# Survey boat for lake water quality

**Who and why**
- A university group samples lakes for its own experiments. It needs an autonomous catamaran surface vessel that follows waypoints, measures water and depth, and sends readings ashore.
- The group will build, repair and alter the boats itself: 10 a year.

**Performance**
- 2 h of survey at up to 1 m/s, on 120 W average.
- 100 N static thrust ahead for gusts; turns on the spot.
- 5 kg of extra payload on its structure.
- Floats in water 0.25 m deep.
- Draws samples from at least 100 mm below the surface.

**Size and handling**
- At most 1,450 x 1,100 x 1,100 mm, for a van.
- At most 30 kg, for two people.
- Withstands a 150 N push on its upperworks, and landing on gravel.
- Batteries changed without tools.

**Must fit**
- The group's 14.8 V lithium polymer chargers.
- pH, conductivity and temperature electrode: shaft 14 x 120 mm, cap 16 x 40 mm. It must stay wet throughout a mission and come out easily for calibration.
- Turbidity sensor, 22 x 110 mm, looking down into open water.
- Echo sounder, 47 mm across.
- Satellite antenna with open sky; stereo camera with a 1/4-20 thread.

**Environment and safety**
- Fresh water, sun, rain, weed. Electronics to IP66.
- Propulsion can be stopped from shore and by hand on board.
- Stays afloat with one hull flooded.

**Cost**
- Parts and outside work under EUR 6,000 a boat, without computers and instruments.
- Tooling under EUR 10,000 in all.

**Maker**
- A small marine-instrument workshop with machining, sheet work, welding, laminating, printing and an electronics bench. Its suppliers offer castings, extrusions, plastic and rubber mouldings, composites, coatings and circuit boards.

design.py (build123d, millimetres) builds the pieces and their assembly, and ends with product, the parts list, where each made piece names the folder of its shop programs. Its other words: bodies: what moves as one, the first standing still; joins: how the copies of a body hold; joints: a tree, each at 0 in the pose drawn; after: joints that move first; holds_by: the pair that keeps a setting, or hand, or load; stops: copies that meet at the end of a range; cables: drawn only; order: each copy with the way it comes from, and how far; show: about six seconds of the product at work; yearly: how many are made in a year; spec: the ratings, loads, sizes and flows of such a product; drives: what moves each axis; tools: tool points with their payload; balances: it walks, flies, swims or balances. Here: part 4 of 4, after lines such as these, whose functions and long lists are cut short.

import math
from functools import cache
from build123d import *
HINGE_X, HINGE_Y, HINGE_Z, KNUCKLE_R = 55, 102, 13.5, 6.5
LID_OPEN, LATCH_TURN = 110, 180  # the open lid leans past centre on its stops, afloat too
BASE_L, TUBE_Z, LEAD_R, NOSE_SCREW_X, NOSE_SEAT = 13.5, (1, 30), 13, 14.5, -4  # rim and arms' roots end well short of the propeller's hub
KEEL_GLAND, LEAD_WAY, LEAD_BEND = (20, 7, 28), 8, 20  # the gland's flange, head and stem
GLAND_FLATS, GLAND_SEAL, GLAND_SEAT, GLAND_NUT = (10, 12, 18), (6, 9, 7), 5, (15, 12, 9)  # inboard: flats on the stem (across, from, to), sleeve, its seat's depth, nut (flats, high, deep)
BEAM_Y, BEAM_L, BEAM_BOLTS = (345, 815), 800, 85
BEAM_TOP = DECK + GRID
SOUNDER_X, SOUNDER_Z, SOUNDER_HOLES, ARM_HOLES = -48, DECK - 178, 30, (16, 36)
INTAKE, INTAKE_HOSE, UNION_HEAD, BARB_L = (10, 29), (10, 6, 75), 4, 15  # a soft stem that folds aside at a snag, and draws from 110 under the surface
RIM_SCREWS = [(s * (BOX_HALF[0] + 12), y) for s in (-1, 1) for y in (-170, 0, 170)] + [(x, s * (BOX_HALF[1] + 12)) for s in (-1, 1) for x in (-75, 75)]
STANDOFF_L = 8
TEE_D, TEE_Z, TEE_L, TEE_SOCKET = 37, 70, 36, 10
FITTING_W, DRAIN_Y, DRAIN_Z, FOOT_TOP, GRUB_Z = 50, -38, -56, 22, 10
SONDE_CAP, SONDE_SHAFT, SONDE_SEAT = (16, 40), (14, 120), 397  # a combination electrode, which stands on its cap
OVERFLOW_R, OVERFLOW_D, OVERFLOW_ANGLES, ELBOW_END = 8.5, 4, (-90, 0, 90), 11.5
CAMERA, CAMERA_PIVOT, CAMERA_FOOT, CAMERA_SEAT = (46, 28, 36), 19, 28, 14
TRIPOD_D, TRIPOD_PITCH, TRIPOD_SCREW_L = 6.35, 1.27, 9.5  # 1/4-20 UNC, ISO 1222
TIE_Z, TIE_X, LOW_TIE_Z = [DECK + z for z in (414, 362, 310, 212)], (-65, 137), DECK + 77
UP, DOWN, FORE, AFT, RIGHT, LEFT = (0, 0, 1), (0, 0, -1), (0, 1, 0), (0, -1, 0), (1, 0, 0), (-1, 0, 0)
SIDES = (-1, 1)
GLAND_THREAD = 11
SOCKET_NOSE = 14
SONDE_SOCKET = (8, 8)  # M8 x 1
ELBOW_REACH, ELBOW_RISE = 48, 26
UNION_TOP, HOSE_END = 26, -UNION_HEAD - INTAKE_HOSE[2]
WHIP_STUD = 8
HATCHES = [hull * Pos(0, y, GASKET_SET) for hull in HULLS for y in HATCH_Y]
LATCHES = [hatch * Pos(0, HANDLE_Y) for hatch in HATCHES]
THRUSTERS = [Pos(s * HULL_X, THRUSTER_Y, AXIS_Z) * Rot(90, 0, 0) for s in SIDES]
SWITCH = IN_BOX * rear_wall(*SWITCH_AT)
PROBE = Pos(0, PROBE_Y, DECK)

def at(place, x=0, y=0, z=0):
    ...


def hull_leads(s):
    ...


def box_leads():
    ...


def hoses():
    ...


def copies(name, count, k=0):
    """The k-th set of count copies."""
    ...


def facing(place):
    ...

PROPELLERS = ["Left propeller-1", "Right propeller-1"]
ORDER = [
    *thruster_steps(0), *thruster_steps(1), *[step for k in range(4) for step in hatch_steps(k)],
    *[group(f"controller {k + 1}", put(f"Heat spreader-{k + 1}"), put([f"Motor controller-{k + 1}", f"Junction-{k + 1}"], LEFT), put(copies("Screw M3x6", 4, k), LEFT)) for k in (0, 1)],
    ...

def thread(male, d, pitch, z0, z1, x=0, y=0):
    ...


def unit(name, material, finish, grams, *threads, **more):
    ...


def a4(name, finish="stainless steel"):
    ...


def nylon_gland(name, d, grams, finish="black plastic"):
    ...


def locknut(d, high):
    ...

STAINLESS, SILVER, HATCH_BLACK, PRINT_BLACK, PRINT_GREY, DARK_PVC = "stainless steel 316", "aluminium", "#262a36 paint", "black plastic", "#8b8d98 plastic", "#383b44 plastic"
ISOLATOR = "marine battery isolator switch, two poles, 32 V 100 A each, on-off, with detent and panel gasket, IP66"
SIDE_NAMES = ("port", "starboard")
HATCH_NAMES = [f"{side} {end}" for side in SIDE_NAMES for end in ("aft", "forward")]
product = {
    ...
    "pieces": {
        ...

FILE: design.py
        "Clamp screw": a4("ISO7380 M5x10"), "Head screw": a4("ISO7045 M3x20"), "Cap screw": a4("ISO10642 M5x20"), "Tilt bolt": a4("ISO7380 M5x25"), "Tilt nut": a4("ISO7040 M5"), "Whip nut": a4("ISO4032 M5"),
        "Camera screw": unit("button head screw 1/4-20 UNC x 3/8, stainless", STAINLESS, "stainless steel", 3.5, thread(True, TRIPOD_D, TRIPOD_PITCH, 0, -TRIPOD_SCREW_L)),
        "Box nut": unit("serrated flange nut M4, A4", STAINLESS, "stainless steel", 1.3, thread(False, 4, 0.7, 0, 4.7)),
        **{f"Standoff M{d}": unit(f"hexagon standoff M{d} x 8, male-female, brass", "brass", "brass", 1.5, thread(True, d, pitch, 0, -6), thread(False, d, pitch, STANDOFF_L, 2)) for d, pitch in ((3, 0.5), (2.5, 0.45))},
        "Small gland": nylon_gland("cable gland M12 x 1.5, long thread, cable 3.5 to 7 mm, nylon, IP68", 12, 4),
        "Deck gland": nylon_gland("cable gland M16 x 1.5, long thread, with bend protector, cable 4.5 to 8 mm, nylon, IP68", 16, 9),
        "Keel gland": unit("through-hull cable gland M12 x 1.5, low flange with O-ring, tightened from inboard, cable 6 mm, A4, IP68", STAINLESS, "stainless steel", 28, thread(True, 12, 1.5, 0, -KEEL_GLAND[2])),
        "Gland seal": unit("sealing sleeve 6 x 9 x 7 of the through-hull gland", "rubber EPDM", "black rubber", 0.3),
        "Gland nut": unit("compression cap nut M12 x 1.5 of the through-hull gland, A4", STAINLESS, "stainless steel", 8, thread(False, 12, 1.5, 0, GLAND_NUT[2])),
        "Hull socket": unit("keyed panel socket M20 x 1.5, 3 x 30 A and 3 signal pins, IP68", "PA6", "black plastic", 14, thread(True, 20, 1.5, 0, -GLAND_THREAD), thread(True, 22, 1.5, 3, SOCKET_NOSE)),
        "Hull plug": unit("keyed cable plug with gland and coupling nut, 3 x 30 A and 3 signal sleeves, IP68", "PA6", "black plastic", 22, thread(False, 22, 1.5, 5, SOCKET_NOSE)),
        "Loom gland": nylon_gland("split cable gland M32 x 1.5 with slit seal for leads of 5, 2 x 4 and 4 x 3 mm, nylon, IP67", 32, 28),
        "Vent": nylon_gland("membrane vent M12 x 1.5, IP68", 12, 3, "#9a98a4 plastic"),
        "Service socket": nylon_gland("Ethernet panel socket M16 x 1.5 with cap, IP68", 16, 14),
        "Locknut M12": locknut(12, 5), "Locknut M16": locknut(16, 5), "Locknut M20": locknut(20, 6), "Locknut M32": locknut(32, 7),
        "Isolator": unit(ISOLATOR, "PA6-GF30", "black plastic", 150), "Isolator knob": unit(ISOLATOR, "PA6-GF30", "#c8182c plastic", 25),
        "Sampling pump": unit("peristaltic pump 12 V 6 W, 0.3 l/min, panel mount with gasket", "PA6", "black plastic", 190),
        "Autopilot": unit("single-board computer with autopilot board and inertial sensors, 5 V 10 W", "FR4", "green", 75),
        "Computer": unit("embedded GPU computer with heat sink and fan, 12 V 15 W", "FR4", "black plastic", 190),
        "Modem": unit("cellular router 12 V 4 W", "aluminium", "dark grey paint", 130),
        "Satellite receiver": unit("RTK satellite receiver 5 V 1 W", "PC", "light grey plastic", 35),
        "Radio receiver": unit("2.4 GHz remote control receiver with serial output, link-loss flag and a switched output that comes on by the stop switch and within 1 s of a lost link, 5 V 0.5 W", "ABS", "black plastic", 17),
        "Probe interface": unit("isolated sensor interface for pH, conductivity, temperature and one 0-5 V input, USB 5 V 0.5 W", "ABS", "light grey plastic", 35),
        "Echo sounder": unit("echo sounder 115 kHz, 5 V 0.5 W, IP68", "aluminium", "black paint", 135, *[thread(False, 3, 0.5, 0, -7, 0, s * SOUNDER_HOLES / 2) for s in SIDES]),
        "Intake union": unit("bulkhead hose union M10x1 with two 6 mm barbs", STAINLESS, "stainless steel", 15, thread(True, 10, 1, UNION_TOP - BARB_L, 0)),
        "Intake hose": unit("rubber hose 6 x 10, cut to 75", "rubber EPDM", "black rubber", 4.5, tube=INTAKE_HOSE[0]),
        "Hose clip": unit("ear clamp for 10 mm hose, 6 wide, stainless", "stainless steel 304", "stainless steel", 1.2),
        "Intake strainer": unit("foot strainer 18 x 32, slots 1.2, with 6 mm hose barb", STAINLESS, "stainless steel", 19),
        "Turbidity sensor": unit("submersible optical turbidity sensor 22 x 110, 0-5 V output, 5 V 0.3 W, IP68", STAINLESS, "stainless steel", 140),
        "Lead coupling": unit("keyed in-line plug and socket M8, 4 poles, moulded on their leads, IP67", "TPU", "black plastic", 10),
        "Hose elbow": unit("elbow hose barb fitting M10x1 with sealant-coated thread, long stem, hose 6 mm, nylon", "PA6", "white plastic", 5, thread(True, 10, 1, TEE_D / 2, ELBOW_END)),
        "Sonde": unit("combination pH, conductivity and temperature electrode 14 x 120, pre-amplified, with M8 plug head, 5 V 0.1 W", "PP", "dark grey plastic", 40,
                      thread(True, SONDE_SOCKET[0], 1, SONDE_CAP[1], SONDE_CAP[1] + SONDE_SOCKET[1])),
        "Sonde plug": unit("keyed angled plug M8, 8 poles, moulded on its lead, IP67", "TPU", "black plastic", 6, thread(False, SONDE_SOCKET[0], 1, 1, SONDE_SOCKET[1])),
        "Satellite antenna": unit("satellite patch antenna with two screw ears, IP67", "PC", "black plastic", 60),
        "Camera": unit("stereo camera, USB 5 V 2 W, IP67", "aluminium", "#6d705f plastic", 80, thread(False, TRIPOD_D, TRIPOD_PITCH, CAMERA[2] / 2, CAMERA[2] / 2 - 7)),
        "Whip antenna": unit("whip antenna with M5 stud, IP67", "stainless steel 304", "#2c3038 plastic", 30, thread(True, 5, 0.8, 0, -WHIP_STUD)),
        "Compass": unit("potted compass sensor 5 V 0.1 W, IP67", "PA6", "black plastic", 18),
        **{name: unit("cable tie 3.6 x 200, nylon, 180 N", "pa66", "black plastic", 0.96, flexible=True) for name in ("Cable tie", "Low tie")},
        "Lead tie": unit("cable tie 2.5 wide, nylon, cut short", "pa66", "black plastic", 0.1, flexible=True),
        "Wide tie": unit("cable tie 9 wide, nylon", "pa66", "black plastic", 2, flexible=True),
        "Blue tape": unit("self-adhesive PVC tape 19 wide, wound on", "PVC", "#3f86c0 plastic", 3, flexible=True),
    },
    "bodies": {
        "boat": ["Hull-1"],
        **{f"{side} rotor": [PROPELLERS[k], *[f"{piece}-{k + 1}" for piece in ("Rotor bell", "Magnet ring", "Rotor shaft", "Shaft collar", "Set screw")], *copies("Propeller screw", 2, k)] for k, side in enumerate(SIDE_NAMES)},
        **{f"{name} lid": [f"Hatch lid-{n}", f"Hatch seal-{n}"] for n, name in enumerate(HATCH_NAMES, 1)},
        **{f"{name} handle": [f"{piece}-{n}" for piece in ("Hatch handle", "Stem seal", "Hatch cam", "Cam screw")] for n, name in enumerate(HATCH_NAMES, 1)},
        "knob": ["Isolator knob-1"],
    },
    "joins": [
        *[join for k in (0, 1) for n in [k + 1] for join in (
            [f"Battery tray-{n}", f"Hull-{n}", "weld"],
            *[[name, f"{piece}-{n}", "tie"] for name in copies("Battery strap", 2, k) for piece in ("Battery", "Battery tray")],
            [f"Stator-{n}", f"Stator base-{n}", "glue"], [f"Magnet ring-{n}", f"Rotor bell-{n}", "glue"], [f"Rotor shaft-{n}", f"Rotor bell-{n}", "press"],
            *[[name, f"Stator base-{n}", "press"] for name in copies("Sleeve bearing", 2, k)], *[[name, f"Nozzle-{n}", "press"] for name in copies("Pad insert", 4, k)],
            *[[name, f"Box bearer-{n}", "press"] for name in copies("End cap", 2, k)])],
        *[join for k in range(4) for join in ([f"Hatch seal-{k + 1}", f"Hatch lid-{k + 1}", "glue"], *[[name, f"Hatch ring-{k + 1}", "press"] for name in copies("Hinge pin", 2, k)])],
        *[[name, "Box-1", "crimp"] for name in copies("Rim nut", len(RIM_SCREWS))], ["Camera frame-1", "Camera foot-1", "clamp"], ["Clamp insert-1", "Probe foot-1", "press"], ["Clamp insert-2", "Probe head-1", "press"], ["Drain cap-1", "Probe foot-1", "glue"],
        ["Foot tube-1", "Inlet tee-1", "glue"], ["Riser-1", "Inlet tee-1", "glue"], ["Sensor cup-1", "Riser-1", "glue"], ["Probe tube-1", "Inlet tee-1", "glue"], ["Lead clip-1", "Box lid-1", "glue"],
        ["Clamp insert-3", "Sounder arm-1", "press"], *[[name, "Intake hose-1", "clamp"] for name in ["Intake union-1", "Intake strainer-1", *copies("Hose clip", 2)]],
        *[[name, "Post-2", "tie"] for name in [*copies("Cable tie", len(TIE_Z)), "Low tie-1"]], ["Wide tie-1", "Top bar-1", "tie"], ["Blue tape-1", "Top bar-1", "glue"],
    ],
    "joints": [
        *[{"name": f"{side} propeller", "type": "hinge", "on": "boat", "moves": f"{side} rotor", "at": at(place, z=BASE_L), "axis": FORE} for side, place in zip(SIDE_NAMES, THRUSTERS)],
        *[{"name": f"{name} hatch", "type": "hinge", "on": "boat", "moves": f"{name} lid", "at": at(place, 0, HINGE_Y, HINGE_Z), "axis": LEFT, "range": [0, LID_OPEN],
           "after": {f"{name} latch": LATCH_TURN}} for name, place in zip(HATCH_NAMES, HATCHES)],
        *[{"name": f"{name} latch", "type": "hinge", "on": f"{name} lid", "moves": f"{name} handle", "at": at(place), "axis": UP, "range": [0, LATCH_TURN],
           "holds_by": [f"Stem seal-{n}", f"Hatch lid-{n}"]} for n, (name, place) in enumerate(zip(HATCH_NAMES, LATCHES), 1)],
        {"name": "isolator", "type": "hinge", "on": "boat", "moves": "knob", "at": at(SWITCH), "axis": facing(SWITCH), "range": [0, 90], "holds_by": ["Isolator-1", "Isolator knob-1"]},
    ],
    "stops": [stop for n, name in enumerate(HATCH_NAMES, 1) for stop in (
        {"joint": f"{name} hatch", "at": LID_OPEN, "between": [f"Hatch lid-{n}", f"Hatch ring-{n}"]},
        *[{"joint": f"{name} latch", "at": end, "between": [f"Hatch cam-{n}", f"Hatch lid-{n}"]} for end in (0, LATCH_TURN)])],
    # Direct drive: at 3500 rpm each ducted 76 x 82 propeller takes 0.35 N m and gives about 50 N ahead and 40 N astern
    "drives": [{"joint": f"{side} propeller", "by": [f"Stator-{n}", f"Magnet ring-{n}"], "rated": 0.35, "peak": 0.5, "speed": 21000, "brake": False} for n, side in enumerate(SIDE_NAMES, 1)],
    "tools": [{"on": "Crossbeam-1", "at": [0, BEAM_Y[1], BEAM_TOP], "payload_kg": 5}],
    "balances": True,
    # Rails BAT port and starboard, 14.8 V, 26 A peak each; neither can feed the other: pack -> its 30 A fuse -> junction -> hull cable -> hull plug -> its own pole of the isolator -> power board J1, J2.
    #   The isolator is the stop switch: it cuts every load. A pack's fused plus stays live up to its pole, in sealed parts only.
    # Rails MOT, 14.8 V, 22 A each, on their own pack's fuse: relays K1, K2 -> J1, J2 -> hull plugs and cables -> junctions -> motor controllers -> three-core leads through the keels -> stators.
    #   Each hull cable, plug and junction has six poles: pack plus, motor plus and one minus in thin-wall 2.5 mm2; throttle pulse, leak signal and the leak probe's 5 V in 0.25 mm2.
    #   The motor's current returns to its pack in the junction, so the cable's minus carries the logic's current only.
    #   The relays hold while the autopilot's heartbeat on J6 retriggers U3 within 0.45 s; the operator's stop switch raises the radio receiver's output on J8, which drops them at once.
    #   A lost radio link raises that output too, within 1 s, and is flagged to the autopilot, which keeps the throttles at zero until the operator restarts the route.
    # Rails VIN, 14.4 V, 4 A together: both packs -> 7.5 A fuses F1, F2 -> diodes D7 to D10, one from each pack to each converter.
    # Rail 5 V, 3 A: converter U1 -> J4 -> autopilot, which feeds satellite receiver, radio receiver, compass and echo sounder through their leads, and reads each pack's voltage on J9;
    #   -> resettable 0.1 A fuses F3, F4 -> J3 -> hull plugs, cables and junctions -> leak probes, whose signals go back to the autopilot.
    # Rail 12 V, 3 A: converter U2 -> J5 -> computer (its fan on its own header; camera and probe interface on its USB sockets) and modem; by Q1 -> the relays' coils; by Q2 -> J7 -> sampling pump.
    #   The probe interface feeds and reads the sonde and the turbidity sensor through their leads.
    # No lead fits a wrong socket of the power board: J4 is JST VH of 2 poles, J5 VH 4, J7 XH 2, J3 XH 3, J8 PH 2, J6 PH 3, J9 PH 4; J1 and J2 have one pin-out.
    # Water: strainer -> intake hose -> union -> white hose -> pump -> white hose -> inlet tee -> riser -> up the sensor cup and over its rim -> down the probe tube -> foot tube -> drain cap.
    "cables": [*hull_leads(-1), *hull_leads(1), *box_leads(), *hoses()],
    # The O-rings put as "opened" are stretched over the stem or folded into their groove
    "order": ORDER,
    "show": [
        {"move": {"port propeller": -1440, "starboard propeller": 1440}, "seconds": 2, "steady": True},
        {"move": {"port propeller": -2160, "starboard propeller": 720}, "seconds": 1, "steady": True},
        {"move": {"isolator": 90, "starboard forward latch": LATCH_TURN, "port aft latch": LATCH_TURN}, "seconds": 0.7},
        {"move": {"starboard forward hatch": LID_OPEN, "port aft hatch": LID_OPEN}, "seconds": 1},
        {"move": {"starboard forward hatch": 0, "port aft hatch": 0}, "seconds": 0.8},
        {"move": {"isolator": 0, "starboard forward latch": 0, "port aft latch": 0}, "seconds": 0.5},
    ],
    "spec": {
        "size": [960, 1280, None], "grams": 25000,
        "volts": 14.8, "watts": 120, "ip": 66, "run_hours": 2,  # watts at survey speed
        "loads": [{"on": f"Stator base-{n}", "newtons": 50, "way": FORE, "at": at(place, z=TUBE_Z[1])} for n, place in enumerate(THRUSTERS, 1)],
        "flows": [{"of": "water", "bar": 0.1, "in": at(PROBE, -ELBOW_REACH, 0, TEE_Z + ELBOW_RISE - 2), "out": at(PROBE, 0, DRAIN_Y, DRAIN_Z - 6), "bore": 3}],
    },
}
